We run 33 kV rural feeders in a warm climate and are replacing old transformers that lose too much power while idle.
We need a pole mounted distribution transformer, oil-filled, 300 a year.

1. Rating: three-phase, 160 kVA, 33 kV to 415 V, 50 Hz, Dyn11, impedance 4 to 6%.
2. Losses: at most 150 W idle, and at most 2,400 W more at full load.
3. Withstand: 170 kV lightning impulse; a dead short on the 415 V side for 2 s.
4. Connections: three EN 50180 type C outer cones for our screened connectors; four EN 50386 1 kV/250 A terminals with M12 stems.
5. Voltage correction: ±5% in 2.5% steps, all phases together, by hand from outside with the supply off, at 5 N m or less.
6. Sealed for life, outdoors, air from 0 to 40 °C. Top-oil rise 60 K at most. Excess pressure must vent by 40 kPa.
7. Mounting: one steel pole. Supply its upper 2,550 mm; our yard butt-welds a matching length below. Leave 600 mm clear under the unit. The crew must be able to hang it before tightening anything.
8. Without the pole: at most 1,400 mm long, 1,050 mm out from the pole's face, 1,500 mm high and 1,600 kg filled. It is hoisted on a two-leg sling and may lean 15°.
9. Service: a damaged high-voltage bushing must be replaceable without lifting the lid. Oil level visible; oil sampled and drained low down.
10. Cost: a mid-priced unit. We pay for low losses, not for looks.
11. The maker is a general transformer works with coil winding, core making, drying ovens, sheet metal, welding, machining, woodworking and painting. It buys in castings, forgings, mouldings, galvanising, ceramics, rubber and standard hardware.

## Design

The idle loss decides the core, and the core decides everything around it, so I start there.

**A core that loses 150 W**

At 415 V the line current is 160,000 / (√3 × 415) = 223 A. With 38 turns a phase on the star side I get 239.6 / 38 = 6.31 V a turn. A limb of 174 x 140 mm has about 209 cm² of net iron, so the flux density is 6.31 / (4.44 × 50 × 0.0209) = 1.36 T. The core weighs about 430 kg. Good grain-oriented steel loses around 0.5 W/kg at that flux, or 215 W, which is too much. Amorphous ribbon at about 0.3 W/kg gives 130 W.

Ribbon has to be wound into loops. A five-limb core of four loops in a row is the easy choice, but it puts a 70 mm limb outside each end coil. That adds at least 100 mm of length, most of what the 1,400 mm limit leaves me, and more tank and oil to pay for. I take three limbs: two inner loops with one outer loop round both. Their top yokes open at stepped laps, so the coils can be dropped on.

The low-voltage winding is copper foil, 370 x 0.3 mm, at 223 / 111 = 2.0 A/mm². The high-voltage winding is 1 mm wire at 1.62 / 0.785 = 2.1 A/mm². It has 5,234 turns on the middle tap, and 5,234 / 38 = 137.7 is the ratio asked for. The two windings stand at least 18 mm apart, across two 6 mm oil ducts and a 6 mm barrier. Impedance should come out near 5%. At 4.8% a dead short drives about 4.6 kA, or 41 A/mm² in the foil, which warms it by about 20 K in 2 s.

**Oil that swells in a sealed tank**

About 340 litres of oil grow by 0.24 litres a kelvin. A rigid tank with a gas cushion, sealed at 40 °C, would need some 72 litres of gas to stay under 30 kPa with its oil at 80 °C. That is 143 mm more height and nearly all the room I have. I need fins for cooling anyway, so I let them bulge: eight fins, 800 mm high and 293 mm deep, of 1.2 mm sheet with a 9.6 mm oil gap. Their sides give 8 × 2 × 0.8 × 0.293 = 3.75 m². With the walls I have about 7.4 m² for 2,280 W, or 308 W/m².

All the fins face away from the pole. A second bank behind, as deep as the first, would fill the 110 mm between tank and pole and push the pole back by another 183 mm. That makes 1,099 mm, over the limit.

The tank's other walls are 4 mm mild steel. One folded wall forms the ends and back. A stepped trough forms the bottom and follows the narrow yoke, which saves about 17 litres of oil. A relief valve opens when the oil lifts its disc: 30 kPa on 500 mm² is 15 N, set by a spring under a threaded adjuster.

**One knob for three phases**

Three rotary switches would need three seals and could be left on different taps. I use one shaft through the cover. Its 20-tooth, module 2 pinion moves a rack 15.7 mm for each 45° step. The rack carries three sprung copper rings, and each ring bridges two neighbouring pins out of six, which makes five positions. I allow 110 N at the rack, so 110 × 0.020 = 2.2 N m, and 3 N m at the knob with the O-rings. The knob must be lifted 6 mm before it turns. Its index pin then runs in a 4 mm deep groove whose ends are the stops.

The selector stands on the core's clamp frame, on a deck that also guides the leads, so it is wired before tanking. The shaft ends in a blade that enters a sliding coupler as the cover comes down. Nothing live is tied to the cover except the three bushing leads. Each of those has a spare turn in a paper cup, enough to bring its end about 60 mm above the cover for unbolting.

**Hoisting and hanging**

At the brief's limit the unit weighs 15.7 kN. The two lugs stand on the cover, so the cover bolts are in the lifting path. Each lug puts 7.85 kN on a 50 x 10 mm rib. Over the 540 mm between bolt rows that is 1.06 kN m, or about 130 MPa if 150 mm of cover works with the rib. Spreaders lead each rib end to three M10 bolts at 1.3 kN each.

A tube pole would need drilled holes or friction bands. Two 90 x 45 x 6 mm channels, toe to toe with a 28 mm gap, let M24 bolts pass undrilled. The load hangs 400 mm from the pole's axis: 6.3 kN m on 53 cm³ is 119 MPa, without wind. Wind bends the pole hardest at its foot, so the channels must be sized again there, over the whole length the yard welds on; they may come out heavier and dearer. Two saddles, 620 mm apart, have flared slots that drop over the slack bolts, and they come to rest on plates welded across the channels.

**Making 300 a year**

That volume pays for programs and simple tools, not press dies. Sheet parts are laser cut and bent, the fins are folded from coil, and fittings are turned from bar. The tank is painted and the cover galvanised. The high-voltage bushings, 900 a year, are epoxy cast round their conductors; the low-voltage ones are porcelain. Board is sawn or cut on steel-rule dies, and most supports near live metal are laminate or densified wood. I buy in the epoxy casting, porcelain, rubber and galvanising, and also fasteners, braids, disc springs, the sight glass and the float.

Assembly runs from the inside out:

- Wind the coils, lower them over the opened core, close its laps and drive in the packers.
- Clamp the frame, fit bars, deck and selector, and connect the leads.
- Dry under vacuum, then draw the top clamp down and shim it.
- Lower the active part into the tank, bolt its stays, and fit the low-voltage bushings and braids.
- Lower the cover with the knob on the middle tap, then bolt each high-voltage bushing to its lead.
- Fill, and seal with the oil at 40 °C.

**Check against the brief**

The model that follows still has a pole unproved in wind, lifting ribs unproved at 15° of lean, stay uprights too weak for hard road shocks, and a blank notice plate. It can't be released until these are put right.

1. Rating: ratio met at 137.7. Impedance, about 5%, and the Dyn11 connection are to be tested.
2. Losses: estimated at 130 W idle and 2,150 W load; to be tested.
3. Impulse and short circuit: to be tested.
4. Connections: met in number and stem size, with three cones and four M12 stems. The fit of the screened connectors is to be tested.
5. Voltage correction: steps met, 131 turns or 2.5% each. Torque estimated at 2 to 3 N m, to be tested.
6. Sealing: at 0 °C the fins are an estimated 4.4 litres below flat and still open. That, the temperature rise and the 30 kPa opening are to be tested. A lifelong seal isn't shown: the fins' fatigue under daily swelling has to be worked out and cycle-tested, and the paint tested for outdoor life.
7. Mounting: hanging met, with 2,550 mm of pole and 660 mm clear below, against 600. The pole's strength in wind is missed: its channels have still to be sized at the foot, from the height of the whole pole and the wind speed on the line.
8. Size: met at 1,269 x 916 x 1,350 mm, over the terminal stems, fin tab and gauge glass, against 1,400 x 1,050 x 1,500. Mass is estimated at 1,350 kg with 40 kg of pole. The pieces may add up to some 110 kg more, still inside 1,600; to be weighed. At 15° of lean each stay upright carries 0.4 kN 98 mm up, about 97 MPa, which it holds, as S235 yields at 235. Leaning endwise also shifts load onto one lug, and the sling pulls inward, so the lugs and the cover that carries them are to be proof-tested.
9. Service: level gauge met; bushing change met, once some oil is drained. Sampling met. Draining met: the outlet alone would leave 44 mm of oil in the sump, so a duct of 2 mm sheet, welded inside the tank's end, leads from it down to 5 mm above the floor. A pump draws the oil down to there, which leaves at most 298 x 1,044 x 5 mm, or 1.6 litres.
10. Cost: not costed. Materials, bought parts and hours must be priced to show a mid price.

Some weak spots stay open. Near -10 °C the fin walls would touch, so this is not a cold-climate unit. Above about 7 kPa the fins take a small permanent set the first time. The relief opens only at a mean oil temperature of about 110 °C. Every cover bolt must be tight before a lift, and a notice plate is to say so in print: "Tighten all 48 cover bolts before lifting". The plate is still blank in the model. A single loose one won't drop the unit: even with all 15.7 kN on one lug, the middle bolt at a rib's end takes at most about 15.7 / 2 = 7.9 kN, or 135 MPa on the 58 mm² of an M10, and even class 4.6 yields only at 240. But the rib would then reach about 260 MPa, over its steel's 235, so one lug's worst share at 15° must be worked out and the rib deepened to suit. The stay uprights are sized for leaning, not for hard road shocks: at about 0.6 g they reach 235 MPa. They must be made heavier or braced for the road, and transport then needs its own test.

design.py (build123d, millimetres) builds the pieces and their assembly, and ends with product, the parts list, where each made piece names the folder of its shop programs. Its other words: bodies: what moves as one, the first standing still; joins: how the copies of a body hold; joints: a tree, each at 0 in the pose drawn; after: joints that move first; holds_by: the pair that keeps a setting, or hand, or load; stops: copies that meet at the end of a range; couples: gears, screws, belts and cables; followers: pushed along until they touch; springs: their two ends; order: each copy with the way it comes from, and how far; show: about six seconds of the product at work; stands: false if it is held, hung or bolted down; mounted: what a wall, door or bench holds; comes_out: pulls right out; yearly: how many are made in a year; spec: the ratings, loads, sizes and flows of such a product; harnesses: wires and cables with their ends, holds and runs, cut to length; fills: oil, gas, sand, potting or vacuum in a vessel, not drawn. Part 1 of 5:

FILE: design.py
"""Pole-mounted distribution transformer: 160 kVA, 33 kV / 415 V, Dyn11, amorphous core, sealed tank."""

import math

from build123d import *


UP, DOWN, LEFT, RIGHT, FRONT, BACK = (0, 0, 1), (0, 0, -1), (-1, 0, 0), (1, 0, 0), (0, -1, 0), (0, 1, 0)
BOTH = (-1, 1)
ON_EDGE = (Align.CENTER, Align.MIN)
STANDING = (Align.CENTER, Align.CENTER, Align.MIN)

# Standard parts, by thread size
HEX_AF = {6: 10, 8: 13, 10: 16, 12: 18, 24: 36}
HEAD_H = {6: 4, 8: 5.3, 10: 6.4, 12: 7.5, 24: 15}
NUT_H = {6: 5.2, 8: 6.8, 10: 8.4, 12: 10.8, 24: 21.5}
LOCK_NUT_H = {6: 7, 10: 11.4, 12: 14.4, 24: 28.7}
WASHER_BORE = {6: 6.4, 8: 8.4, 10: 10.5, 12: 13, 16: 17, 24: 25}
WASHER_D = {6: 12, 8: 16, 10: 20, 12: 24, 16: 30, 24: 44}
WASHER_T = {6: 1.6, 8: 1.6, 10: 2, 12: 2.5, 16: 3, 24: 4}
CLEAR = {6: 6.6, 8: 9, 10: 11, 12: 13, 24: 26}
CONICAL = {10: (23, 10.5, 2.5, 3.2), 12: (29, 13, 3, 3.95)}  # DIN 6796: outside, bore, thickness, height
LOCK_WASHER = {6: (10, 6.4, 1, 1.2), 10: (16, 10.5, 1.5, 1.9)}  # ribbed safety washers, likewise
DISC_SPRING = (25, 12.2, 1.5, 2.05)  # DIN 2093 A
G1, G1_QUARTER, G_PITCH, FINE = 33.25, 41.91, 2.309, 1.5  # ISO 228 pipe threads; metric fine pitch
G_LEAD_IN = (1.5, 0.9)  # across the end face and along the thread
COARSE = {4: 0.7, 6: 1, 10: 1.5, 12: 1.75, 16: 2}
TAP_DRILL = {4: 3.3, 6: 5, 10: 8.5, 12: 10.2, 16: 14}
DRILL_POINT, RUN_OUT = 140, 3  # degrees; pitches by which a blind hole is drilled past its thread
RIVET_D, RIVET_HOLE, RIVET_HEAD, RIVET_CROWN, RIVET_RIM, RIVET_BULB, RIVET_MANDREL = 3.2, 3.3, 6.7, 1.3, 0.45, 4.6, 2
SEAL_T, SEAL_GAP = 2, 1.6  # small flat seals, free and squeezed
SEAL_SINK = (SEAL_T - SEAL_GAP) / 2

# Tank
SKID_Z, SKID_X, SKID_L, SKID_HOLE, SKID_HOLE_Y = 660, 320, 700, 18, 320
CHANNEL_W, CHANNEL_H, CHANNEL_T = 120, 55, 7  # rolled channel without its root radii
TANK_L, TANK_W, WALL_T, WALL_H, WALL_RETURN, WALL_LAP = 1060, 490, 4, 855, 40, 20
SUMP_W, SUMP_H, TROUGH_H = 306, 95, 180
TANK_X, TANK_Y = TANK_L / 2, TANK_W / 2
INNER_X, INNER_Y = TANK_X - WALL_T, TANK_Y - WALL_T
FLOOR_Z = SKID_Z + CHANNEL_H
WALL_Z = FLOOR_Z + TROUGH_H
RIM_Z = WALL_Z + WALL_H
# The tank is sealed full with its oil at 40 C, when the oil's head already swells the fins. They take 0.24 litres a kelvin: at -5 C
# they stay open
FIN_COUNT, FIN_PITCH, FIN_DEPTH, FIN_H, FIN_SHEET, FIN_GAP, FIN_RIM, FIN_CLEAR = 8, 128, 293, 800, 1.2, 9.6, 15, 5
# The wall is open in front, so it springs over the trough, whose ends have a lead-in, and is then clamped up to it. The fin panel
# laps the trough, the wall's returns and the front rail, which takes up 10 each way in its length and 5 in its height
PANEL_LAP, OPENING_L, PANEL_Y = 20, TANK_L - 2 * WALL_RETURN, -INNER_Y - FIN_SHEET
PANEL_L, PANEL_H = OPENING_L + 2 * PANEL_LAP, FIN_H + 2 * FIN_RIM
FIN_Z, FIN_TIP_Y = WALL_Z + FIN_CLEAR, PANEL_Y - FIN_DEPTH
PANEL_Z, RAIL_Z = FIN_Z - FIN_RIM, FIN_Z + FIN_H + FIN_CLEAR
FIN_XS = [FIN_PITCH * (k - (FIN_COUNT - 1) / 2) for k in range(FIN_COUNT)]
ROD_D, ROD_INSET, ROD_L = 8, 2, 2 * (FIN_XS[-1] + FIN_SHEET) + FIN_GAP
ROD_Y, ROD_ZS = FIN_TIP_Y - ROD_D / 2, (FIN_Z + ROD_INSET, FIN_Z + FIN_H - ROD_INSET)
TAB_W, TAB_REACH, TAB_DROP, TAB_T, TAB_LAP = 120, 24, 50, 3, 2
# knees below the fins, and a flat that backs the seam above them, hold the panel's edges against the oil's pressure
KNEE_REACH, KNEE_H, KNEE_T, RAIL_FLAT_W, RAIL_FLAT_T = 36, 95, 6, 25, 10
GIRDLE_Z, GIRDLE_T, GIRDLE_END_W, GIRDLE_BACK_W, GIRDLE_CHAMFER, GIRDLE_SHORT = SKID_Z + 637, 6, 55, 65, 46, 8
RIM_W, RIM_T, RIM_X, RIM_Y = 50, 8, 575, 290
STOP_W, STOP_H, GASKET_T, GASKET_W = 6, 4, 5, 40  # gasket squeezed 20% down to the stops
BOLT_X, BOLT_Y, BOLT_GAPS_X, BOLT_GAPS_Y, BOLT_HOLE = 555, 270, 16, 8, 12  # an M10 bolt in each hole
BOLT_XS = [BOLT_X * (2 * k / BOLT_GAPS_X - 1) for k in range(BOLT_GAPS_X + 1)]
BOLT_YS = [BOLT_Y * (2 * k / BOLT_GAPS_Y - 1) for k in range(1, BOLT_GAPS_Y)]
COVER_BOLTS = [(x, s * BOLT_Y) for s in BOTH for x in BOLT_XS] + [(s * BOLT_X, y) for s in BOTH for y in BOLT_YS]
# the corner nuts bear on bare stainless seats that are welded under the rim, so their bolts bond the cover to the tank
EARTH_SEAT, EARTH_BOLTS = (30, BOLT_HOLE, WASHER_T[10]), [(a * BOLT_X, s * BOLT_Y) for s in BOTH for a in BOTH]

# Pole of two channels, toe to toe
POLE_L, POLE_Y, POLE_W, POLE_FLANGE, POLE_T, POLE_GAP = 2550, 355, 90, 45, 6, 28
BEAM_L, BEAM_SNIPE = 926, 45  # the sniped ends of the back beams stop short of the tank's corners
SADDLE_W, SADDLE_H, SADDLE_T = 150, 120, 10
SADDLE_ZS = (SKID_Z + 340, SKID_Z + 960)
SADDLE_BOLT_DROP, SADDLE_FLARE = 25, 12  # flared slots drop over the pole bolts, behind their nuts
BATTEN_W, BATTEN_H, POLE_PLATE_T = 100, 80, 10  # the saddles rest on the battens
SPACER_D, SPACER_WALL, SPACER_L = 48.3, 8, POLE_W - 2 * POLE_T  # keeps a bolt from drawing the pole's flanges together

# Plates on the low-voltage end
BRACKET_W, BRACKET_OUT, BRACKET_T, BRACKET_NARROW, BRACKET_WIDE = 362, 60, 4, 25, 60
BRACKET_LOW_Z, BRACKET_MID_Z, BRACKET_TOP_Z = SKID_Z + 304, SKID_Z + 527, SKID_Z + 704
PLATE_T, PLATE_W, PLATE_GAP, PLATE_EDGE, PLATE_SIDE, RIVET_ROW = 1.5, 350, 24, 10, 13, 13
RATING_H = BRACKET_TOP_Z - BRACKET_MID_Z - RIVET_ROW + 2 * PLATE_EDGE
NOTICE_W, NOTICE_H = (PLATE_W - PLATE_GAP) / 2, BRACKET_MID_Z - RIVET_ROW - BRACKET_LOW_Z + 2 * PLATE_EDGE
RIVET_OUTER, RIVET_INNER = PLATE_W / 2 - PLATE_SIDE, PLATE_GAP / 2 + PLATE_SIDE
TOP_RIVETS = [(s * RIVET_OUTER, 0) for s in BOTH]
LOW_RIVETS = [(s * y, 0) for s in BOTH for y in (RIVET_INNER, RIVET_OUTER)]
MID_RIVETS = [(y, RIVET_ROW) for y, _ in TOP_RIVETS] + [(y, -RIVET_ROW) for y, _ in LOW_RIVETS]
PHASE_Y, PHASE_Z, PHASE_W, PHASE_H, PHASE_OUT = -29, SKID_Z + 893, 100, 82, 25
PHASE_RIVETS = [(s * (PHASE_W / 2 - PLATE_EDGE), 0) for s in BOTH]
FLAG_SIZE, FLAG_T, FLAG_Y, FLAG_Z = 50, 5, 97, SKID_Z + 149

# Cover
COVER_X, COVER_Y, COVER_T, LIP_L, LIP_ANGLE, LIP_GAP = 585, 300, 5, 15, 60, 0.4
COVER_Z = RIM_Z + RIM_T + STOP_H
TOP_Z = COVER_Z + COVER_T
LUG_X, LUG_SIZE, LUG_T, LUG_HOLE, LUG_R = 418, 120, 15, 48, 5
RIB_H, RIB_T, RIB_Y, RIB_SHORT_L, RIB_VENT_R, RIB_VENTS = 50, 10, 75, 444, 10, 3  # stiffeners under the cover
SPREADER_L, SPREADER_H = 160, 25
FITTING_Y, POCKET_X, FILLER_X, RELIEF_X = 186, -439, 331, 448
COVER_FLAG_X, COVER_FLAG_Y = -501, 150
TAG_SIZE, TAG_T, TAG_Y = 40, 3, -48

# Turned pieces are lists of (diameter, from, to) along their axis.
# Drain valve, measured out from the trough's end
DRAIN_Y, DRAIN_Z, DRAIN_HOLE, DRAIN_SEAT = -102, SKID_Z + 111, 44.4, 11
G1_SEAL, G1_RECESS = (44, 33.5), 47  # the seal lies in a recess, and the hexagon seats on the rim
DRAIN_FACE = DRAIN_SEAT + SEAL_GAP
DRAIN_SOCKET = [(44, -8, 0), (56, 0, DRAIN_FACE)]
DRAIN_SOCKET_BORE = [(G1, -8, 8), (34.5, 8, DRAIN_SEAT), (G1_RECESS, DRAIN_SEAT, DRAIN_FACE)]
DRAIN_BODY = [(G1, -18, -4), (30, -4, 0), (56, 0, 13), (39.5, 13, 16), (42, 16, 39)]
DRAIN_BORE = [(16, -18, 3), (26, 3, 20), (24, 20, 39)]
DRAIN_PLUG = [(20, 1, 20), (24, 20, 37), (21, 37, 44)]
DRAIN_AF, PLUG_CONE, PLUG_AF, PLUG_BORE, PLUG_PORT, PLUG_PORT_Z = 50, 4, 19, (12, 8, 44), 10, 13
DRAIN_CAP, DRAIN_CAP_CHAMFER, DRAIN_CAP_SEAL, DRAIN_CAP_AT = [(48, 0, 35)], 3, (48, 38.5), DRAIN_BODY[2][2] + SEAL_GAP
DRAIN_CAP_STOP = DRAIN_BODY[-1][2] - DRAIN_CAP_AT  # a shoulder in the cap seats on the body's end
DRAIN_CAP_BORE = [(42, 0, 20), (43, 20, DRAIN_CAP_STOP), (30, DRAIN_CAP_STOP, 31)]
# the outlet lies 44 above the sump's floor, so a duct inside leads from it down to 5 above the floor, for a pump
DUCT_W, DUCT_OUT, DUCT_T, DUCT_FOOT, DUCT_TOP = 52, 13, 2, FLOOR_Z + WALL_T + 5, DRAIN_Z + 24

# Pressure relief valve, 30 kPa
RELIEF_SEAT = 57
RELIEF_FACE = RELIEF_SEAT + SEAL_GAP
RELIEF_BOSS = [(52, 0, 21), (64, 21, RELIEF_FACE)]
RELIEF_BOSS_BORE = [(36, 0, 37), (G1, 37, 54), (34.5, 54, RELIEF_SEAT), (G1_RECESS, RELIEF_SEAT, RELIEF_FACE)]
RELIEF_BODY = [(G1, -18, -4), (30, -4, 0), (58, 0, 6), (47, 6, 30), (50, 30, 42)]
RELIEF_BORE = [(22, -18, 8), (36.5, 8, 27), (39, 27, 30), (38, 30, 42)]
RELIEF_AF, RELIEF_PORTS, RELIEF_PORT, RELIEF_PORT_Z, RELIEF_LIFT = 55, 4, 11, 15, 5
DISC_SEAL, DISC_SEAL_SINK, SEAT_Z = (36, 22), 0.3, RELIEF_BORE[0][2]
DISC_LIP, DISC_LIP_BORE = (27, -2, 0), 24  # the lip bites into the seal; the oil lifts on 500 mm2 inside it
DISC_Z = SEAT_Z + SEAL_T - DISC_SEAL_SINK - DISC_LIP[1]
RELIEF_DISC = [(29, 0, 3), (12, 3, 14), (5.85, 14, 23.5)]
RELIEF_SPRING = dict(wire=1.2, outer=16, active_coils=3, free_length=24, fitted_length=16)  # 15 N
ADJUSTER_Z = DISC_Z + RELIEF_DISC[0][2] + RELIEF_SPRING["fitted_length"]
ADJUSTER, ADJUSTER_BORE, ADJUSTER_PIN, ADJUSTER_PIN_R = (38, 0, 5.5), 6, 4, 13
LOCK_RING, LOCK_RING_BORE = ADJUSTER, 12  # jams the adjuster once the pressure is set
# the hood's ceiling leaves the lock ring room to rise
HOOD, HOOD_BORE = [(66, 8, 19), (63, 19, 45)], [(61, 8, 17), (57, 17, 30), (50, 30, 39), (51, 39, 42), (40, 42, 43)]

# Filler pipe with its float gauge
PIPE_D, PIPE_WALL, PIPE_L, FILLER_HOLE, FILLER_SEAT = 48.3, 3.2, 143, 42, 20
FILLER_FACE = FILLER_SEAT + SEAL_GAP
FILLER_SOCKET = [(57, -6, FILLER_FACE)]
FILLER_BORE = [(48.6, -6, 0), (G1_QUARTER, 0, 17), (43, 17, FILLER_SEAT), (50.5, FILLER_SEAT, FILLER_FACE)]
GAUGE_FACE = PIPE_L + FILLER_FACE
GAUGE_BODY = [(G1_QUARTER, -18, -4), (38.5, -4, 0), (56, 0, 14), (45.5, 14, 17), (48, 17, 26)]
GAUGE_BORE, GAUGE_AF, GAUGE_VENT, GAUGE_VENT_R = [(30, -18, 5), (5.3, 5, 26)], 50, 4, 10
GAUGE_SEAL, GLASS_SEAL = (49, 42.2), (43, 32)
GLASS_SPIGOT = (31.6, 26, 27.2)  # centres the lower seal, clear of the ring's thread
GLASS, GLASS_BORE, GLASS_R = [(43, 0, 4), (33, 4, 37), (34.5, 37, 51)], [(28, 0, 48)], 6
GLASS_Z = GAUGE_BODY[-1][2] + SEAL_GAP
GAUGE_RING_Z = GLASS_Z + GLASS[0][2] + SEAL_GAP
GAUGE_RING_FOOT = GAUGE_BODY[2][2] - GAUGE_RING_Z  # it seats on the hexagon, and so can't crack the glass
GAUGE_RING, GAUGE_RING_BORE = [(55, GAUGE_RING_FOOT, 6)], [(48, GAUGE_RING_FOOT, -7.5), (49, -7.5, 0), (35, 0, 6)]
SPANNER_HOLE, SPANNER_HOLE_L, SPANNER_HOLE_Z = 3, 4, 2.5  # for a hook spanner
FLOAT, FLOAT_BORE = [(32, -80, -25), (10, -25, 5)], (4, -7, 5)
FLOAT_ROD = [(4, -4, 3), (2.9, 3, 5), (5, 5, 58), (2.9, 58, 60), (4, 60, 66)]  # M4 for the float and the flag
LEVEL_FLAG = (24, 58, 66)
FLOAT_DROP = LEVEL_FLAG[1] - GLASS_SPIGOT[2]

# Thermometer pocket
POCKET, POCKET_BORE, POCKET_HOLE = [(24, -80, 0), (27, 0, 47), (19.5, 47, 50), (22, 50, 57)], (14, 57, -74), 24.4
POCKET_CAP, POCKET_CAP_BORE, POCKET_CAP_AF = [(30, 0, 15)], [(22, 0, 9), (22.6, 9, 12)], 27

# High-voltage plug-in bushings: outer cone, EN 50180 type C, 36 kV
HV_PITCH, HV_Y, HV_HOLE = 348, -163, 90
HV_XS = (-HV_PITCH, 0, HV_PITCH)
# the gasket lies in a groove and takes 3 kN; 8 N m on each of four plain nuts clamps the flange on the cover with 16 kN
HV_GASKET, HV_GROOVE, HV_GASKET_T, HV_GASKET_GAP = (110, 100), (114, 99), 4, 3.2
HV_FLANGE_D, HV_FLANGE_Z, HV_WELL_D, HV_WELL_Z = 128, 27, 92, 14
HV_DRAIN_W = 12  # rain leaves the well by a notch at the back
# the cone stands on the interface's collar, 11 above the floor of a well, and has M16 in its tip
CONE_TIP, CONE_FOOT, CONE_L, CONE_COLLAR, CONE_Z, CONE_THREAD, CONE_THREAD_L = 46, 56, 90, 70, 25, 16, 29
HV_TAIL_TOP, HV_TAIL_TIP, HV_TAIL_L = 86, 48, 105
CONDUCTOR_D, CONDUCTOR_END, CONDUCTOR_R, CONDUCTOR_THREAD_L, RING_LUG_T = 25, -112, 2, 22, 1
CONE_TOP = CONE_Z + CONE_L
CONDUCTOR_THREADS = [(CONE_THREAD, CONE_TOP, CONE_TOP - CONE_THREAD_L), (10, CONDUCTOR_END, CONDUCTOR_END + CONDUCTOR_THREAD_L)]
ANCHOR_R, ANCHOR_DEPTH, ANCHOR_ZS = 4, 1.5, (-76, 58)  # round grooves key the conductor into the resin
# an earthed ring in the resin keeps the field off the edge of the cover's hole
SCREEN, SCREEN_BORE, SCREEN_R = (72, -22, 11.5), 66, 1.2
# its lead ends in a cast-in M6 terminal, from which a strap is bolted to a pad on the cover
SCREEN_LEAD_D, SCREEN_LEAD_HOLE, SCREEN_LEAD_Z, SCREEN_LEAD_L = 3, 3.1, 8, 22
SCREEN_TERMINAL, SCREEN_TERMINAL_X, SCREEN_THREAD_L = (10, 5, 30), 55.5, 10
SCREEN_THREAD = (6, SCREEN_TERMINAL[2], SCREEN_TERMINAL[2] - SCREEN_THREAD_L)
SCREEN_PAD, SCREEN_PAD_T, SCREEN_PAD_X, SCREEN_STRAP_W, SCREEN_STRAP_X = 20, 10, 86, 14, 68
STUD_R, STUD, STUD_ANGLES = 72.5, [(13, 0, 4), (10, 4, 60)], (45, 135, 225, 315)
CLAW_W, CLAW_NOSE, CLAW_HEEL, CLAW_BACK, CLAW_LOW, CLAW_TOP, CLAW_R = 24, 53, 65, 86, 9, 36, 4
CLAW = [(CLAW_HEEL, CLAW_LOW, 2), (CLAW_BACK, CLAW_LOW, CLAW_R), (CLAW_BACK, CLAW_TOP, CLAW_R), (CLAW_NOSE, CLAW_TOP, CLAW_R),
        (CLAW_NOSE, HV_FLANGE_Z, 1), (CLAW_HEEL, HV_FLANGE_Z, 2)]  # corners: distance from the bushing's axis, height, radius
CLAMP_RING_D, CLAMP_RING_BORE, CLAMP_RING_T, CLAMP_RING_LOBE = 160, 132, 10, 18
CLAMP_EARS, CLAMP_EAR_R, CLAMP_EAR_AT = 8, 8, 77

# Low-voltage bushings: EN 50386, 1 kV 250 A, measured out from the wall
LV_PITCH, LV_Z, LV_HOLE = 87, SKID_Z + 997, 28
LV_PLACES = [(LV_PITCH, LV_Z), (0, LV_Z), (-LV_PITCH, LV_Z), (LV_PITCH, LV_Z - LV_PITCH)]  # a, b, c, neutral
LV_OUTER = [(26, -20, 0), (58, 0, 13), (48, 13, 18), (54, 18, 38), (48, 38, 43), (52, 43, 66)]
LV_INNER, LV_INNER_BORE, LV_BORE = [(50, 0, 30)], (29, 0, 17), 14
# Two rubber seals outside hold the oil; the small one is stretched onto the stem and confined in the cap. Inside are board cushions.
# 12 N m on the stem gives 5 kN, which two opposed pairs of disc springs keep up through 0.7 of travel as the rubber sets
LV_SEAL, STEM_SEAL, STEM_WASHER, CUSHION_T = (45, 27), (34, 11), (37, 13, 3), 2
LV_CAP, LV_CAP_BORE, LV_CAP_RECESS = [(38, -1.2, 5), (28, 5, 8)], 12.5, (35, -1.2, 0)
STEM_D, STEM_OUT, STEM_IN = 12, 138, 82
LV_CAP_AT = 2 * SEAL_GAP + LV_OUTER[-1][2]
LV_INNER_AT = WALL_T + 2 * CUSHION_T + LV_INNER[0][2]
DISC_PAIR_H = DISC_SPRING[2] + DISC_SPRING[3]
DISCS_AT = LV_INNER_AT + STEM_WASHER[2] + DISC_PAIR_H
# plain where the seals sit
STEM_THREADS = [(STEM_D, 0, STEM_IN - LV_INNER_AT), (STEM_D, STEM_IN + LV_CAP_AT + LV_CAP[-1][2] / 2, STEM_IN + STEM_OUT)]
LINK_AT = DISCS_AT + DISC_PAIR_H + NUT_H[12]

# Off-circuit tap changer, five positions, measured up from the cover
TAP_X, TAP_HOLE, TAP_POSITIONS, TAP_STEP, KNOB_LIFT = -82, 32.5, 5, 45, 6
TAP_SWING = TAP_STEP * (TAP_POSITIONS - 1) / 2
TAP_ANGLES = [-90 - TAP_SWING + k * TAP_STEP for k in range(TAP_POSITIONS)]
GLAND_SEAT, GLAND_END, GLAND_TOP = -COVER_T - SEAL_GAP, -25, 27
GLAND_THREAD, GLAND_SEAL = (32, -1, 12), (48, 36)  # a shoulder inside the seal seats on the cover
GLAND = [(58, GLAND_END, GLAND_SEAT), (GLAND_SEAL[1], GLAND_SEAT, -COVER_T), (32, -COVER_T, -4), (29.5, -4, -1),
         GLAND_THREAD, (27.9, 12, GLAND_TOP)]
GLAND_BORE, GLAND_MOUTH, GLAND_FLAT = 16, 18, 25
STOPPER_L, STOPPER_W, STOPPER_H = 30, 12, 10
GLAND_NUT, GLAND_NUT_AF = [(46, 0, 10)], 41
INDEX_RING, INDEX_BORE, INDEX_SCREW_Z = [(48, 12, 16), (59, 16, GLAND_TOP)], 28, 21.5
INDEX_R, INDEX_PIN_D, INDEX_PIN_L, INDEX_PIN_OUT, INDEX_PIN_TIGHT, INDEX_HOLE, INDEX_GROOVE = 18.5, 5, 20, 9, 0.02, 5.2, 4
INDEX_SEAT_L, INDEX_PIN_KNURL = INDEX_PIN_L - INDEX_PIN_OUT + 2, 8
INDEX_SCREW_L, DOG_D, DOG_L = 16, 4, 3  # ISO 4028 M6
DOG_HOLE, DOG_HOLE_L, DOG_SEAT = 4.1, 3.5, GLAND[-1][0] / 2  # the screw's dog point keys the index ring to the gland
TICK_R, TICK_L, TICK_W, TICK_DEPTH = 26, 4, 1, 0.4
KNOB_D, WHEEL_D, WHEEL_Z, WHEEL_T, KNOB_CROWN_D, KNOB_TOP = 48, 82, 54, 5, 44, 72
SCALLOPS, SCALLOP_D, SCALLOP_R = 8, 18, 42
KNOB_RECESS, KNOB_WELL, SQUARE, SQUARE_PILOT, SQUARE_PLAY = (23, GLAND_TOP, 31), (24, 46, KNOB_TOP), 10, 10.2, 0.1
SHAFT_D, SHAFT_END, SHAFT_COLLAR, SHAFT_NECK, BLADE_T, BLADE_L = 15.95, -64, (22, GLAND_TOP, 30), (13, 30, 69), 10, 28
SHAFT = [(SHAFT_D, SHAFT_END, GLAND_TOP), SHAFT_COLLAR, SHAFT_NECK]
ORING_BORE, ORING_CORD, ORING_GROOVE_W, ORING_ZS = 12, 2.5, 3.4, (4, 16)
KNOB_SPRING = dict(wire=1.5, outer=18, active_coils=4, free_length=31, fitted_length=23)
CUP_D, CUP_BORE, CUP_T = 23.7, 19, 3
# The selector stands on the clamp frame, and is wired before tanking. As the cover comes down, the shaft's blade enters the funnel and
# slot of a coupler, which slides crosswise on the pinion's pin: this takes up 4 each way sideways, and 7 in height
SELECTOR_TOP, PLAY, JOURNAL_D, JOURNAL_HOLE, JOURNAL_UP = -94, 0.2, 19.85, 20, 15
COUPLER, COUPLER_BORE = (42, SELECTOR_TOP + PLAY, -44), (28, SELECTOR_TOP + PLAY, SELECTOR_TOP + JOURNAL_UP + 2)
COUPLER_SLOT_Z, COUPLER_FUNNEL = SHAFT_END - 7, 26
CROSS_PIN, SHAFT_PIN_L, PINION_PIN_L = 4, 30, 45
SHAFT_PIN_Z, PINION_PIN_Z = GLAND_END - PLAY - WASHER_T[16] - CROSS_PIN / 2, SELECTOR_TOP + JOURNAL_UP / 2
MODULE, TEETH, PRESSURE_ANGLE, BACKLASH, PINION_W = 2, 20, 20, 0.2, 12
PITCH_R, TOOTH_PITCH = MODULE * TEETH / 2, math.pi * MODULE
PIN_PITCH = PITCH_R * math.radians(TAP_STEP)
HANGER_L, HANGER_T, HANGER_LIP, HANGER_LEG, HANGER_BACK, HANGER_SCREW_X, HANGER_THREAD_L = 56, 20, 6, 24, 24, 9, 16
GROUP_PITCH, STRIP_T, RACK_T, RACK_H, CONTACT_BAR_H, CONTACT_BAR_L, RACK_GAPS = 275, 16, 14, 20, 40, 670, 15
GROUP_XS = [107 + GROUP_PITCH * k for k in (-1, 0, 1)]
HANGER_XS = (0, 245)
PIN_XS = [x + PIN_PITCH * (k - TAP_POSITIONS / 2) for x in GROUP_XS for k in range(TAP_POSITIONS + 1)]
STRIP_FACE = MODULE - PITCH_R
RACK_Y, RACK_BACK, STRIP_BACK = STRIP_FACE - RACK_T / 2, STRIP_FACE - RACK_T, STRIP_FACE - STRIP_T
PINION_TOP = SELECTOR_TOP - HANGER_T - PLAY
RACK_TOP = PINION_TOP + HANGER_LIP
CONTACT_BAR_TOP = RACK_TOP - RACK_H - PLAY
PIN_Z = CONTACT_BAR_TOP - CONTACT_BAR_H / 2
HANGER_FOOT, FOOT_SCREWS = CONTACT_BAR_TOP - CONTACT_BAR_H, [(s * 20, STRIP_BACK - 14) for s in BOTH]
PIN_D, PIN_TIGHT, PIN_OUT, PIN_TAIL, LIVE_R = 8, 0.05, 19, 20, 1.5  # live edges are rounded
CONTACT_PIN = [(PIN_D - 0.02, -STRIP_T - PIN_OUT, -STRIP_T - LIVE_R), (PIN_D + PIN_TIGHT, -STRIP_T, 0), (10, 0, 3), (6, 3, PIN_TAIL)]
PIN_SOCKET = (2.5, PIN_TAIL, PIN_TAIL / 2)  # the lead is soldered in
ROLLER_D, ROLLER_BORE, ROLLER_W, ROLLER_FLOAT = 28, 18, 15, 2  # the ring floats in its nest, to bear on both pins
ROLLER_Y = STRIP_FACE + PLAY + ROLLER_W / 2
ROLLER_Z = PIN_Z + math.sqrt((ROLLER_D + PIN_D) ** 2 - PIN_PITCH ** 2) / 2
ROLLER_RISE = PIN_Z + (ROLLER_D + PIN_D) / 2 - ROLLER_Z
# the spring is the highest live metal, 80 under the cover and shut in by a plug of nylon
PLUNGER, PLUNGER_BORE, SPRING_PLUG_L = [(10, 0, 15), (6, 15, 25)], 10.2, 10
# 16 N on each ring, which climbs 26 degrees out of its seat: about 2 N m at the knob, with the O-rings
CONTACT_SPRING = dict(wire=1.0, outer=9, active_coils=7, free_length=23.5, fitted_length=18)
PLUNGER_Z = ROLLER_Z + ROLLER_D / 2
CONTACT_SPRING_Z = PLUNGER_Z + PLUNGER[0][2]
CARRIER_TOP = CONTACT_SPRING_Z + CONTACT_SPRING["fitted_length"] + SPRING_PLUG_L
CARRIER_L, CARRIER_BACK, CARRIER_HOOK, CARRIER_SCREW_X = 44, 14, 8, 13
CARRIER_FACE, HOOK_Z, PLUG_THREAD_L = STRIP_FACE + PLAY, CONTACT_BAR_TOP - CONTACT_BAR_H - PLAY, SPRING_PLUG_L + 3
PIN_WAY_W, PIN_WAY_DEPTH = PIN_D + 2, PIN_OUT + 1
NEST_W, NEST_RISE, NEST_DEPTH, NEST_Z = ROLLER_D + ROLLER_FLOAT, ROLLER_RISE + 1, ROLLER_W + PLAY, ROLLER_Z + ROLLER_RISE / 2

# Core of three wound loops: limbs 174 x 140, 1.36 T at 6.31 V a turn
COIL_PITCH, CORE_W, CORE_BUILD, WINDOW_H, WINDOW_R, PAD_T, LINER_T = 330, 174, 70, 430, 6, 3, 10
CORE_PLAY = 2  # each side: between limb and tube, yoke and board, liner and clamp
COIL_XS = (-COIL_PITCH, 0, COIL_PITCH)
WINDOW_XS = (-COIL_PITCH / 2, COIL_PITCH / 2)
WINDOW_W = COIL_PITCH - 2 * CORE_BUILD
FRAME_T, FRAME_Z = 4, FLOOR_Z + WALL_T
CORE_Z = FRAME_Z + FRAME_T + PAD_T
MID_Z = CORE_Z + 2 * CORE_BUILD + WINDOW_H / 2
LAP_STAIRS, LAP_STEPS, LAP_PITCH, LAP_GAP = 4, 7, 18, 1  # the top yokes open at stepped laps
LAP_RISE = CORE_BUILD / LAP_STEPS  # each stair of laps is one packet thicker than the limb
CORE_TOP = 2 * (MID_Z + LAP_RISE) - CORE_Z

# Coils: each layer is (inner corner radius, thickness, straight length across the core)
COIL_H, LV_H, HV_H, COIL_FLAT = 400, 370, 340, 138
RATED_VA, HV_VOLTS, LV_VOLTS, HZ, FOIL_T, WIRE_D = 160000, 33000, 415, 50, 0.3, 1.0
# Inner and outer parts. The high-voltage ones have 9 and 7 layers, from the top of the bore; over them, either side of a break, lie two
# tap windings with a tap at each end and in the middle. 5,234 turns are in circuit on the middle tap, and the impedance is 5%
LV_TURNS, HV_TURNS, TAP_TURNS = (19, 19), (2799, 2173), 2 * 131
LV_AMPS, HV_AMPS, VOLTS_A_TURN = RATED_VA / math.sqrt(3) / LV_VOLTS, RATED_VA / 3 / HV_VOLTS, LV_VOLTS / math.sqrt(3) / sum(LV_TURNS)
TUBE, LV_IN, LV_OUT, BARRIER, HV_IN, HV_OUT = (3, 3, 180), (6, 8, 192), (20, 8, 192), (34, 6, 204), (46, 15, 204), (67, 11, 204)
HV_TAP, BREAK_H = (78, 4, 204), 20
TAP_H = (HV_H - BREAK_H) / 2
STICK_W, STICK_T, STICK_X, STICK_Y = 12, 6, 63, 60
MAT_T, MAT_STICK_W, MAT_PITCH, MAT_END_STICKS, MAT_SIDE_STICKS = 0.5, 8, 25, 6, 8  # duct mats are sticks on paper
# once the core is closed, packers are driven in to wedge each coil on its limb
PACKER_W, PACKER_T, PACKER_NOSE = 130, TUBE[0] + (TUBE[2] - CORE_W) / 2, 60
CROSSOVER_L, CROSSOVER_LAP, CROSSOVER_T, CROSSOVER_Z = 64, 20, 0.5, -150  # where a winding crosses the duct between its halves
CROSSOVER_WINDOW = 3 * MAT_PITCH - MAT_STICK_W
WRAP_T, WRAP_FACET, WRAP_R, WRAP_HOLE, WRAP_HOLE_Y = 3, 28, 24, 14, 104
COIL_Z, COIL_TOP = MID_Z - COIL_H / 2, MID_Z + COIL_H / 2
COIL_R = HV_TAP[0] + HV_TAP[1]
COIL_X, COIL_Y = COIL_FLAT / 2 + COIL_R, HV_OUT[2] / 2 + COIL_R
WRAP_X = COIL_X + STICK_T + WRAP_T
# the end filler overhangs the side plate's edges by 50; its holes lie clear of the wrap's, so no straight path is left through the oil
PHASE_BARRIER_W, END_FILLER_W, END_FILLER_T, FILLER_HOLE_Y = 350, 290, 20, 130

# Clamp frame and blocks
FRAME_X, FRAME_H, FLANGE_Y, SIDE_X, SIDE_WEB_X, SIDE_FOOT_H = 486, 752, 185, 514, 425, 111
FRAME_IN = CORE_W / 2 + LINER_T + CORE_PLAY
FRAME_Y, FRAME_TOP, SIDE_W = FRAME_IN + FRAME_T, FRAME_Z + FRAME_H, 2 * (FRAME_IN - FRAME_T)
BLOCK_L, BLOCK_H, BLOCK_IN, BLOCK_OUT, END_BEAM_W = 180, 35, 90, 195, 80
# grooves cross the ducts between their sticks; in the windows, headers run along under the ducts and out past the yoke
OIL_GROOVE_W, OIL_GROOVE_DEPTH, YOKE_BOARD_T = 10, 8, (WINDOW_H - COIL_H) / 2 - CORE_PLAY
YOKE_GROOVES, COIL_GROOVES, END_GROOVES = ([MAT_PITCH * (k - (count - 1) / 2) for k in range(count)]
                                           for count in (MAT_SIDE_STICKS - 1, 3, 15))
HEADER_RS = (LV_OUT[0] - STICK_T / 2, BARRIER[0] + BARRIER[1] / 2, HV_OUT[0] - STICK_T / 2, COIL_R + STICK_T / 2)
HEADER_XS = sorted(s * ((COIL_PITCH - COIL_FLAT) / 2 - r) for s in BOTH for r in HEADER_RS)
BLOCK_Y, BLOCK_SOCKET = (BLOCK_IN + BLOCK_OUT) / 2, (19, 0, 8)  # a bolt's head in the socket locates the coils on the frame
FLANGE_Z, BLOCK_TOP = COIL_Z - BLOCK_H, COIL_TOP + BLOCK_H
# The top clamp stands clear of the side plates and the core. After drying, the arm bolts draw its corner feet down on the end blocks with
# 3 kN each; shims that suit the gap are slid in, all bolts are tightened, and the press screws follow up between the coils
TAKE_UP, SHIM_L = 5, 130
SIDE_Z, SIDE_H, SIDE_HEAD_H, CHEEK_SHORT = FRAME_Z + FRAME_T, FRAME_H - 2 * FRAME_T - TAKE_UP, 139, 5
FRAME_BOLT_X, FOOT_BOLT_H, HEAD_BOLT_H, HEAD_SLOT = 456, 52, 88, 6
LINER_L, LINER_H, YOKE_COVER_W = 780, 105, 150
YOKE_COVER_H = CORE_TOP - LINER_H - MID_Z - WINDOW_H / 2
GUSSET_SMALL, GUSSET_LARGE, GUSSET_SNIPE, GUSSET_X, CORNER_GUSSET_X = 42, 66, 9, 55, 424
GUSSET_XS = [x + s * GUSSET_X for x in WINDOW_XS for s in BOTH]
LOCATOR_X, LOCATOR_Y, LOCATOR_W, LOCATOR_SLOT, LOCATOR_FLARE = 295, 130, 30, 13, 3  # the frame's forked feet drop over wedges in the sump
WEDGE_T, WEDGE_H, WEDGE_LAND, WEDGE_TIP = 12, 60, 12, 3
FOOT_T, FOOT_W, PRESS_FOOT_L, PRESS_FOOT_T, CORNER_FOOT_L, CORNER_CHAMFER = 6, 78, 130, 12, 72, 45
PRESS_PLATE_L, PRESS_PLATE_W, PRESS_PLATE_R, PRESS_SINK, PRESS_GAP, PRESS_SCREW_L = 120, 60, 10, 4, 3, 35
PRESS_Y, PRESS_FOOT_Z, PRESS_POCKET = FRAME_Y + FOOT_W / 2, BLOCK_TOP + PRESS_GAP, (PRESS_PLATE_L + 2, PRESS_PLATE_W + 2, PRESS_PLATE_R)
END_BLOCK_X = FRAME_X - END_BEAM_W / 2
OIL_SLOT_L, OIL_SLOT_W = 140, 45
EYE_D, EYE_HOLE, EYE_T, EYE_UP, EYE_LAP = 70, 38, 8, 28, 50
ARM_W, ARM_T, ARM_BOLT_Y = 40, 8, 40
ARM_X, ARM_TOP = FRAME_X - ARM_W / 2, FRAME_TOP + ARM_T
STAY_T, STAY_LEG, STAY_FROM, STAY_Y, STAY_H, STAY_SLOT, STAY_WASHER = 4, 20, -60, 203, 165, 21, (30, 10.5, 2.5)
STAY_BRACKET_H, STAY_BOLT_PITCH, STAY_BRACKET_Z = 124, 70, FRAME_TOP + 110
STAY_X, STAY_Z = ARM_X - STAY_T, ARM_TOP + STAY_T
# its foot is tucked under the core's last turns
STRAP_W, STRAP_T, STRAP_X, STRAP_FOOT, STRAP_TUCK, STRAP_BOLT_X = 20, 1, 165, 25, 20, 275
STRAP_Z, STRAP_MOUTH, STRAP_WINDOW = CORE_TOP - 2 * STRAP_T, STRAP_X - STRAP_FOOT + STRAP_TUCK, 36
BOND_X, BOND_Y, BOND_PAD, BOND_PAD_T = STRAP_BOLT_X, 65, 30, 12  # a lead earths the painted frame to the tank

# High-voltage leads, their bar and their barriers
LEAD_BAR_W, LEAD_Y, LEAD_HOLE, LEAD_PITCH, LEAD_HOLES = 60, -174, 12, 21, 8
LEAD_BAR_Y = LEAD_BAR_W / 2 + PAD_T - BLOCK_OUT
LINE_HOLE_XS, LEAD_GROUP_XS = (-398, -76, 360), (-290, 30, 255)
# two in each group are spare
TAP_HOLE_XS = [[x + LEAD_PITCH * (k - (LEAD_HOLES - 1) / 2) for k in range(LEAD_HOLES)] for x in LEAD_GROUP_XS]
FIRST_TAP_HOLES = (1, 0, 2)
# where the leads leave each coil: the taps by turns from above and below the break, and the start from the top of the first layer
TAP_OUT_PITCH, START_OUT_X, FINISH_OUT_XS, END_TURN_IN = 9, 2 * MAT_PITCH, (-38, -38, 38), 8
TAP_OUT_ZS = [s * (BREAK_H / 2 + up) for up in (END_TURN_IN, TAP_H / 2, TAP_H - END_TURN_IN) for s in (1, -1)]
START_OUT_Y, START_NOTCH_W, START_NOTCH_DEPTH = -HV_IN[2] / 2 - HV_IN[0] - WIRE_D, 12, 7
DELTA_TUBE_D, DELTA_Y, SHORT_TUBE_L, SHORT_TUBE_X, LONG_TUBE_L = 18, -150, 150, 180, 700
SHORT_TUBE_Z, LONG_TUBE_Z = FRAME_TOP - 58, FRAME_TOP - 4
DROPPER_D, DROPPER_L, DROPPER_SINK, DROPPER_PITCH, GLUE_GAP = 25, 88, 5, 94, 0.1
DROPPER_XS, DROPPER_Z = [a * SHORT_TUBE_X + b * DROPPER_PITCH / 2 for a in BOTH for b in BOTH], ARM_TOP + DROPPER_SINK - DROPPER_L
SHEET_H, SHEET_HOLE, SHEET_EDGE, CORD_D, CORD_BEND, KNOT_D = 220, 10, 16, 3, 2.5, 8
SHIELD_W, TAP_SHIELD_W, TAP_SHIELD_X = 160, 150, 27
CLAMP_BARRIER_L, CLAMP_BARRIER_H, NOTCH_PLAY = 800, 170, 2
BARRIER_STRIP_W, BARRIER_STRIP_H, BARRIER_STRIP_XS = 20, 130, (-370, -60, 60, 370)

# A deck on two posts carries the selector, cleats every lead, and has a cup under each bushing for the slack of its lead
DECK_L, DECK_T, DECK_FRONT, DECK_BACK, DECK_HOLE, DECK_LEAD_Y = 800, 12, -205, STRIP_BACK - 2, 10, -90
DECK_Z = TOP_Z + HANGER_FOOT - DECK_T
SLING_WINDOW = (60, 90, 20)  # over the front lifting eye
LEAD_CUP_D, LEAD_CUP_BORE, LEAD_CUP_H, LEAD_CUP_Y, LEAD_CUP_SINK, PIGTAIL_R = 90, 84, 90, -156, 3, 32
PIGTAIL_SIDES = [math.copysign(1, hole - x) for hole, x in zip(LINE_HOLE_XS, HV_XS)]
CUP_HOLES = [(x + s * PIGTAIL_R, LEAD_CUP_Y) for x, s in zip(HV_XS, PIGTAIL_SIDES)]
DECK_TAP_HOLES = [(TAP_X + x, DECK_LEAD_Y) for x in PIN_XS]
POST_W, POST_T, POST_H, POST_TAB, POST_BOLT_UP, POST_BOLT_PITCH = 60, 20, DECK_Z - FRAME_TOP, 50, 32, 28
POST_XS, POST_Y, POST_SCREW_YS = [TAP_X + x for x in HANGER_XS], DECK_BACK - POST_W / 2, (-22, 0)
POST_SCREWS = [(x, POST_Y + y) for x in POST_XS for y in POST_SCREW_YS]
DECK_FOOT_SCREWS = [(post + x, y) for post in POST_XS for x, y in FOOT_SCREWS]

# Low-voltage bars, 25 x 5, with one M10 bolt where two cross
BAR_W, BAR_T, BAR_SLOT, RISER_X, NEUTRAL_RISER_X, RISER_JOG, JOG_UP = 25, 5, 5.2, 56.5, -40, 42, 18
BAR_Z, NEUTRAL_Z, NEUTRAL_POST_X, NEUTRAL_POST_Z = FRAME_TOP + 66, FRAME_TOP - 50, -400, LV_PLACES[-1][1]
START_Y, FINISH_Y = LV_IN[2] / 2 + LV_IN[0] - BAR_T / 2, LV_OUT[2] / 2 + LV_OUT[0] + LV_OUT[1] + BAR_T / 2
NEUTRAL_Y, LINE_Y = START_Y + RISER_JOG + BAR_T, FINISH_Y + RISER_JOG
NEUTRAL_BOLT_XS = [NEUTRAL_POST_X, *(x + NEUTRAL_RISER_X for x in COIL_XS)]
BARREL_D, BARREL_WALL, BARREL_TO_HOLE, BARREL_SLIT, PALM_L, PALM_END = 18, 2.5, 65, 24, 28, 13  # tube lug for M10, slit for the riser
LANES, BAR_TURN_X, FAN_XS, BAR_HOLE_X = (60, 35, 10), 30, (None, -386, -366), -452
END_LANES = [LANES[0] - k * LV_PITCH for k in range(3)]
# bowed braids join the bars to the stems, and take up 5 each way between the frame and the tank wall
LINK_X, FERRULE_L, FERRULE_WALL, LINK_LEAN, LINK_BOW = LINK_AT - TANK_X + BAR_T / 2, 30, 0.5, 70, 50
CLEAT_L, CLEAT_W, CLEAT_H, CLEAT_BOLT_PITCH, CLEAT_FOOT = 120, 30, 28, 92, 26
CLEAT_STUD_D, CLEAT_STUD_L, CLEAT_THREAD_L, CLEAT_NUT_W, CLEAT_NUT_H, LEAD_STUD_L, LEAD_THREAD_L = 10, 104, 28, 22, 20, 60, 25
CLEAT_THREADS, LEAD_STUD_THREADS = ([(CLEAT_STUD_D, 0, thread), (CLEAT_STUD_D, length - thread, length)]
                                    for length, thread in ((CLEAT_STUD_L, CLEAT_THREAD_L), (LEAD_STUD_L, LEAD_THREAD_L)))
BOARD_X, BOARD_T, BOARD_L, BOARD_H, BOARD_SLOT, BOARD_SLOT_Z = -410, 8, 200, 102, 6, BAR_Z - FRAME_TOP
STAND_L, STAND_LEG, BOARD_BOLT_UP, BOARD_BOLT_PITCH = 110, 33, 23, 84
BOARD_BOLTS = [(s * BOARD_BOLT_PITCH / 2, ARM_T + BOARD_BOLT_UP) for s in BOTH]


# Sketches that many pieces share

def stepped(steps):
    """Half the section of a turned piece, or of its bore."""
    with BuildSketch(Plane.XZ) as section:
        for d, start, end in steps:
            with Locations((0, start)):
                Rectangle(d / 2, end - start, align=Align.MIN)
    return section.sketch


def outline(points, plane=Plane.XY):
    with BuildSketch(plane) as shape:
        with BuildLine():
            Polyline(*points, close=True)
        make_face()
    return shape.sketch


def folded(points, t, plane=Plane.XY, radius=None):
    """The section of a sheet that is folded along a centre line; the inner radius is one thickness unless given."""
    radius, line = radius or t, [Vector(p) for p in points]
    ways = [(b - a).normalized() for a, b in zip(line, line[1:])]
    sides = [Vector(-w.Y, w.X) for w in ways]
    mitres = [sides[0], *((a + b) / (1 + a.dot(b)) for a, b in zip(sides, sides[1:])), sides[-1]]
    left, right = ([p + m * (s * t / 2) for p, m in zip(line, mitres)] for s in (1, -1))
    with BuildSketch(plane) as section:
        Polygon(*right, *left[::-1], align=None)
        for k in range(1, len(line) - 1):
            inner, outer = (left[k], right[k]) if ways[k - 1].cross(ways[k]).Z > 0 else (right[k], left[k])
            fillet(section.vertices().sort_by_distance(inner)[0], radius)
            fillet(section.vertices().sort_by_distance(outer)[0], radius + t)
    return section.sketch


def drilled(d, mouth, floor):
    """Half the section of a blind hole along z, with the drill's point beyond its floor."""
    tip = floor + math.copysign(d / 2 / math.tan(math.radians(DRILL_POINT / 2)), floor - mouth)
    return outline([(0, mouth), (d / 2, mouth), (d / 2, floor), (0, tip)], Plane.XZ)


def beyond_hexagon(af, z):
    """What is milled away round a hexagon."""
    with BuildSketch(Plane.XY.offset(z)) as waste:
        Circle(af)
        RegularPolygon(af / 2, 6, major_radius=False, mode=Mode.SUBTRACT)
    return waste.sketch


def band(width, height, radius, build):
    """A band of even build round a window with rounded corners."""
    with BuildSketch() as ring:
        RectangleRounded(width + 2 * build, height + 2 * build, radius + build)
        RectangleRounded(width, height, radius, mode=Mode.SUBTRACT)
    return ring.sketch


# Families of pieces

def plate(length, width, t, holes=(), hole=0, corner=0):
    with BuildPart() as part:
        with BuildSketch() as blank:
            Rectangle(length, width)
            if corner:
                fillet(blank.vertices(), corner)
            if holes:
                with Locations(*holes):
                    Circle(hole / 2, mode=Mode.SUBTRACT)
        extrude(amount=t)
    return part.part


def ring(outer, bore, t):
    with BuildPart() as part:
        with BuildSketch():
            Circle(outer / 2)
            Circle(bore / 2, mode=Mode.SUBTRACT)
        extrude(amount=t)
    return part.part


def rod(d, length, lead=0):
    with BuildPart() as part:
        Cylinder(d / 2, length, align=STANDING)
        if lead:
            chamfer(part.edges().filter_by(GeomType.CIRCLE), lead)
    return part.part


def turned(outside, bore=(), low=0.5, high=0.5):
    """A stepped round piece with a chamfer at each end."""
    with BuildPart() as part:
        revolve(stepped(outside), Axis.Z)
        for end, size in ((0, low), (-1, high)):
            if size:
                chamfer(part.edges().group_by(Axis.Z)[end], size)
        if bore:
            revolve(stepped(bore), Axis.Z, mode=Mode.SUBTRACT)
    return part.part


def screw_in_body(outside, bore, af):
    """A body with a pipe thread under its hexagon."""
    with BuildPart() as body:
        add(turned(outside, low=0, high=1))
        end = body.faces().sort_by(Axis.Z)[0]
        chamfer(end.edges(), *G_LEAD_IN, reference=end)
        revolve(stepped(bore), Axis.Z, mode=Mode.SUBTRACT)
        extrude(beyond_hexagon(af, 0), outside[2][2], mode=Mode.SUBTRACT)
    return body.part


def tapped_hole(d, mouth, floor):
    """The room of a blind thread along z, with the run-out and the drill's point."""
    with BuildPart() as room:
        revolve(stepped([(d, *sorted((mouth, floor)))]), Axis.Z)
        revolve(drilled(TAP_DRILL[d], mouth, floor + math.copysign(RUN_OUT * COARSE[d], floor - mouth)), Axis.Z)
    return room.part


def channel(width, height, t, length, holes=(), hole=0):
    """Along x, lying on its back."""
    with BuildPart() as part:
        with BuildSketch(Plane.YZ):
            Rectangle(width, height, align=ON_EDGE)
            with Locations((0, t)):
                Rectangle(width - 2 * t, height - t, align=ON_EDGE, mode=Mode.SUBTRACT)
        extrude(amount=length / 2, both=True)
        if holes:
            with Locations(*holes):
                Hole(hole / 2)
    return part.part


def bridge(width, out, height, rivets):
    """A U that holds a plate off the wall; its feet stand on z = 0."""
    x, z = (width - BRACKET_T) / 2, out - BRACKET_T / 2
    with BuildPart() as part:
        extrude(folded([(-x, 0), (-x, z), (x, z), (x, 0)], BRACKET_T, Plane.XZ), height / 2, both=True)
        with Locations(*rivets):
            Hole(RIVET_HOLE / 2)
    return part.part

def gusset(size, t=FRAME_T):
    with BuildPart() as part:
        with BuildSketch():
            Polygon((GUSSET_SNIPE, 0), (size, 0), (size, FRAME_T), (FRAME_T, size), (0, size), (0, GUSSET_SNIPE), align=None)
        extrude(amount=t / 2, both=True)
    return part.part


def wedge(reach, height, t):
    """Stands in a fold of the trough, sniped to clear its radius."""
    snipe = WALL_T + 1
    with BuildPart() as part:
        with BuildSketch():
            Polygon((snipe, 0), (reach, 0), (reach, WEDGE_LAND), (WEDGE_TIP, height), (0, height), (0, snipe), align=None)
        extrude(amount=t / 2, both=True)
    return part.part


def coil_spring(spring):
    return ring(spring["outer"], spring["outer"] - 2 * spring["wire"], spring["fitted_length"])


def coil_layer(layer, height):
    radius, build, flat = layer
    with BuildPart() as part:
        extrude(band(COIL_FLAT + 2 * radius, flat + 2 * radius, radius, build), height / 2, both=True)
    return part.part


# Tank

def make_trough():
    t = WALL_T / 2
    side = [(SUMP_W / 2 - t, t), (SUMP_W / 2 - t, SUMP_H + t), (INNER_Y - t, SUMP_H + t), (INNER_Y - t, TROUGH_H + WALL_LAP)]
    with BuildPart() as trough:
        extrude(folded([(-y, z) for y, z in side[::-1]] + side, WALL_T, Plane.YZ), INNER_X - WALL_T, both=True)
    return trough.part


def make_trough_end():
    side = [(SUMP_W / 2, 0), (SUMP_W / 2, SUMP_H), (INNER_Y, SUMP_H), (INNER_Y, TROUGH_H), (INNER_Y - WALL_T, TROUGH_H),
            (INNER_Y - WALL_T, TROUGH_H + WALL_LAP)]
    with BuildPart() as end:
        with BuildSketch() as blank:
            Polygon(*side, *[(-y, z) for y, z in side[::-1]], align=None)
            for (y, z), radius in zip(side, (2 * WALL_T, WALL_T, 2 * WALL_T)):
                fillet([blank.vertices().sort_by_distance((s * y, z))[0] for s in BOTH], radius)
        extrude(amount=WALL_T)
    return end.part


def make_drain_end():
    with BuildPart() as end:
        add(make_trough_end())
        with Locations((-DRAIN_Y, DRAIN_Z - FLOOR_Z)):
            Hole(DRAIN_HOLE / 2)
    return end.part


def make_tank_wall():
    x, back, front = TANK_X - WALL_T / 2, TANK_Y - WALL_T / 2, PANEL_Y - WALL_T / 2
    with BuildPart() as wall:
        extrude(folded([(-OPENING_L / 2, front), (-x, front), (-x, back), (x, back), (x, front), (OPENING_L / 2, front)], WALL_T), WALL_H)
        with BuildSketch(Plane.YZ.offset(-TANK_X)):  # tank holes for 1 kV 250 A bushings
            with Locations(*[(y, z - WALL_Z) for y, z in LV_PLACES]):
                Circle(LV_HOLE / 2)
        extrude(amount=WALL_T, mode=Mode.SUBTRACT)
    return wall.part


def make_fin_panel():
    with BuildPart() as panel:
        Box(PANEL_L, FIN_SHEET, PANEL_H, align=(Align.CENTER, Align.MIN, Align.MIN))
        with BuildSketch(Plane.XY.offset(FIN_RIM)):
            with GridLocations(FIN_PITCH, 0, FIN_COUNT, 1):
                Rectangle(FIN_GAP + 2 * FIN_SHEET, FIN_SHEET + FIN_DEPTH, align=ON_EDGE)
        extrude(amount=FIN_H)
        with BuildSketch(Plane.XY.offset(FIN_RIM + FIN_SHEET)):  # oil gaps, open to the tank
            with GridLocations(FIN_PITCH, 0, FIN_COUNT, 1):
                Rectangle(FIN_GAP, FIN_DEPTH, align=ON_EDGE)
        extrude(amount=FIN_H - 2 * FIN_SHEET, mode=Mode.SUBTRACT)
    return panel.part


def make_fin_rod():
    return rod(ROD_D, ROD_L)


def make_fin_tab():
    y, z = TAB_T / 2 - TAB_REACH, TAB_T / 2
    with BuildPart() as tab:
        extrude(folded([(0, z), (y, z), (y, TAB_T - TAB_DROP)], TAB_T, Plane.YZ), TAB_W / 2, both=True)
    return tab.part


def make_front_rail():
    return plate(OPENING_L, RIM_Z - RAIL_Z, WALL_T)


def make_rail_stiffener():
    return plate(2 * (INNER_X - WALL_T), RAIL_FLAT_W, RAIL_FLAT_T)


def make_long_rim_bar():
    return plate(2 * RIM_X, RIM_W, RIM_T, [(x, BOLT_Y - RIM_Y + RIM_W / 2) for x in BOLT_XS], BOLT_HOLE)


def make_short_rim_bar():
    return plate(2 * (RIM_Y - RIM_W), RIM_W, RIM_T, [(y, BOLT_X - RIM_X + RIM_W / 2) for y in BOLT_YS], BOLT_HOLE)


def make_long_gasket_stop():
    return plate(2 * RIM_X, STOP_W, STOP_H)


def make_short_gasket_stop():
    return plate(2 * (RIM_Y - STOP_W), STOP_W, STOP_H)


def make_end_stiffener():
    with BuildPart() as bar:
        with BuildSketch() as blank:
            Rectangle(TANK_W + GIRDLE_BACK_W - GIRDLE_SHORT, GIRDLE_END_W, align=ON_EDGE)
            chamfer(blank.vertices().group_by(Axis.Y)[-1], GIRDLE_CHAMFER)
        extrude(amount=GIRDLE_T)
    return bar.part
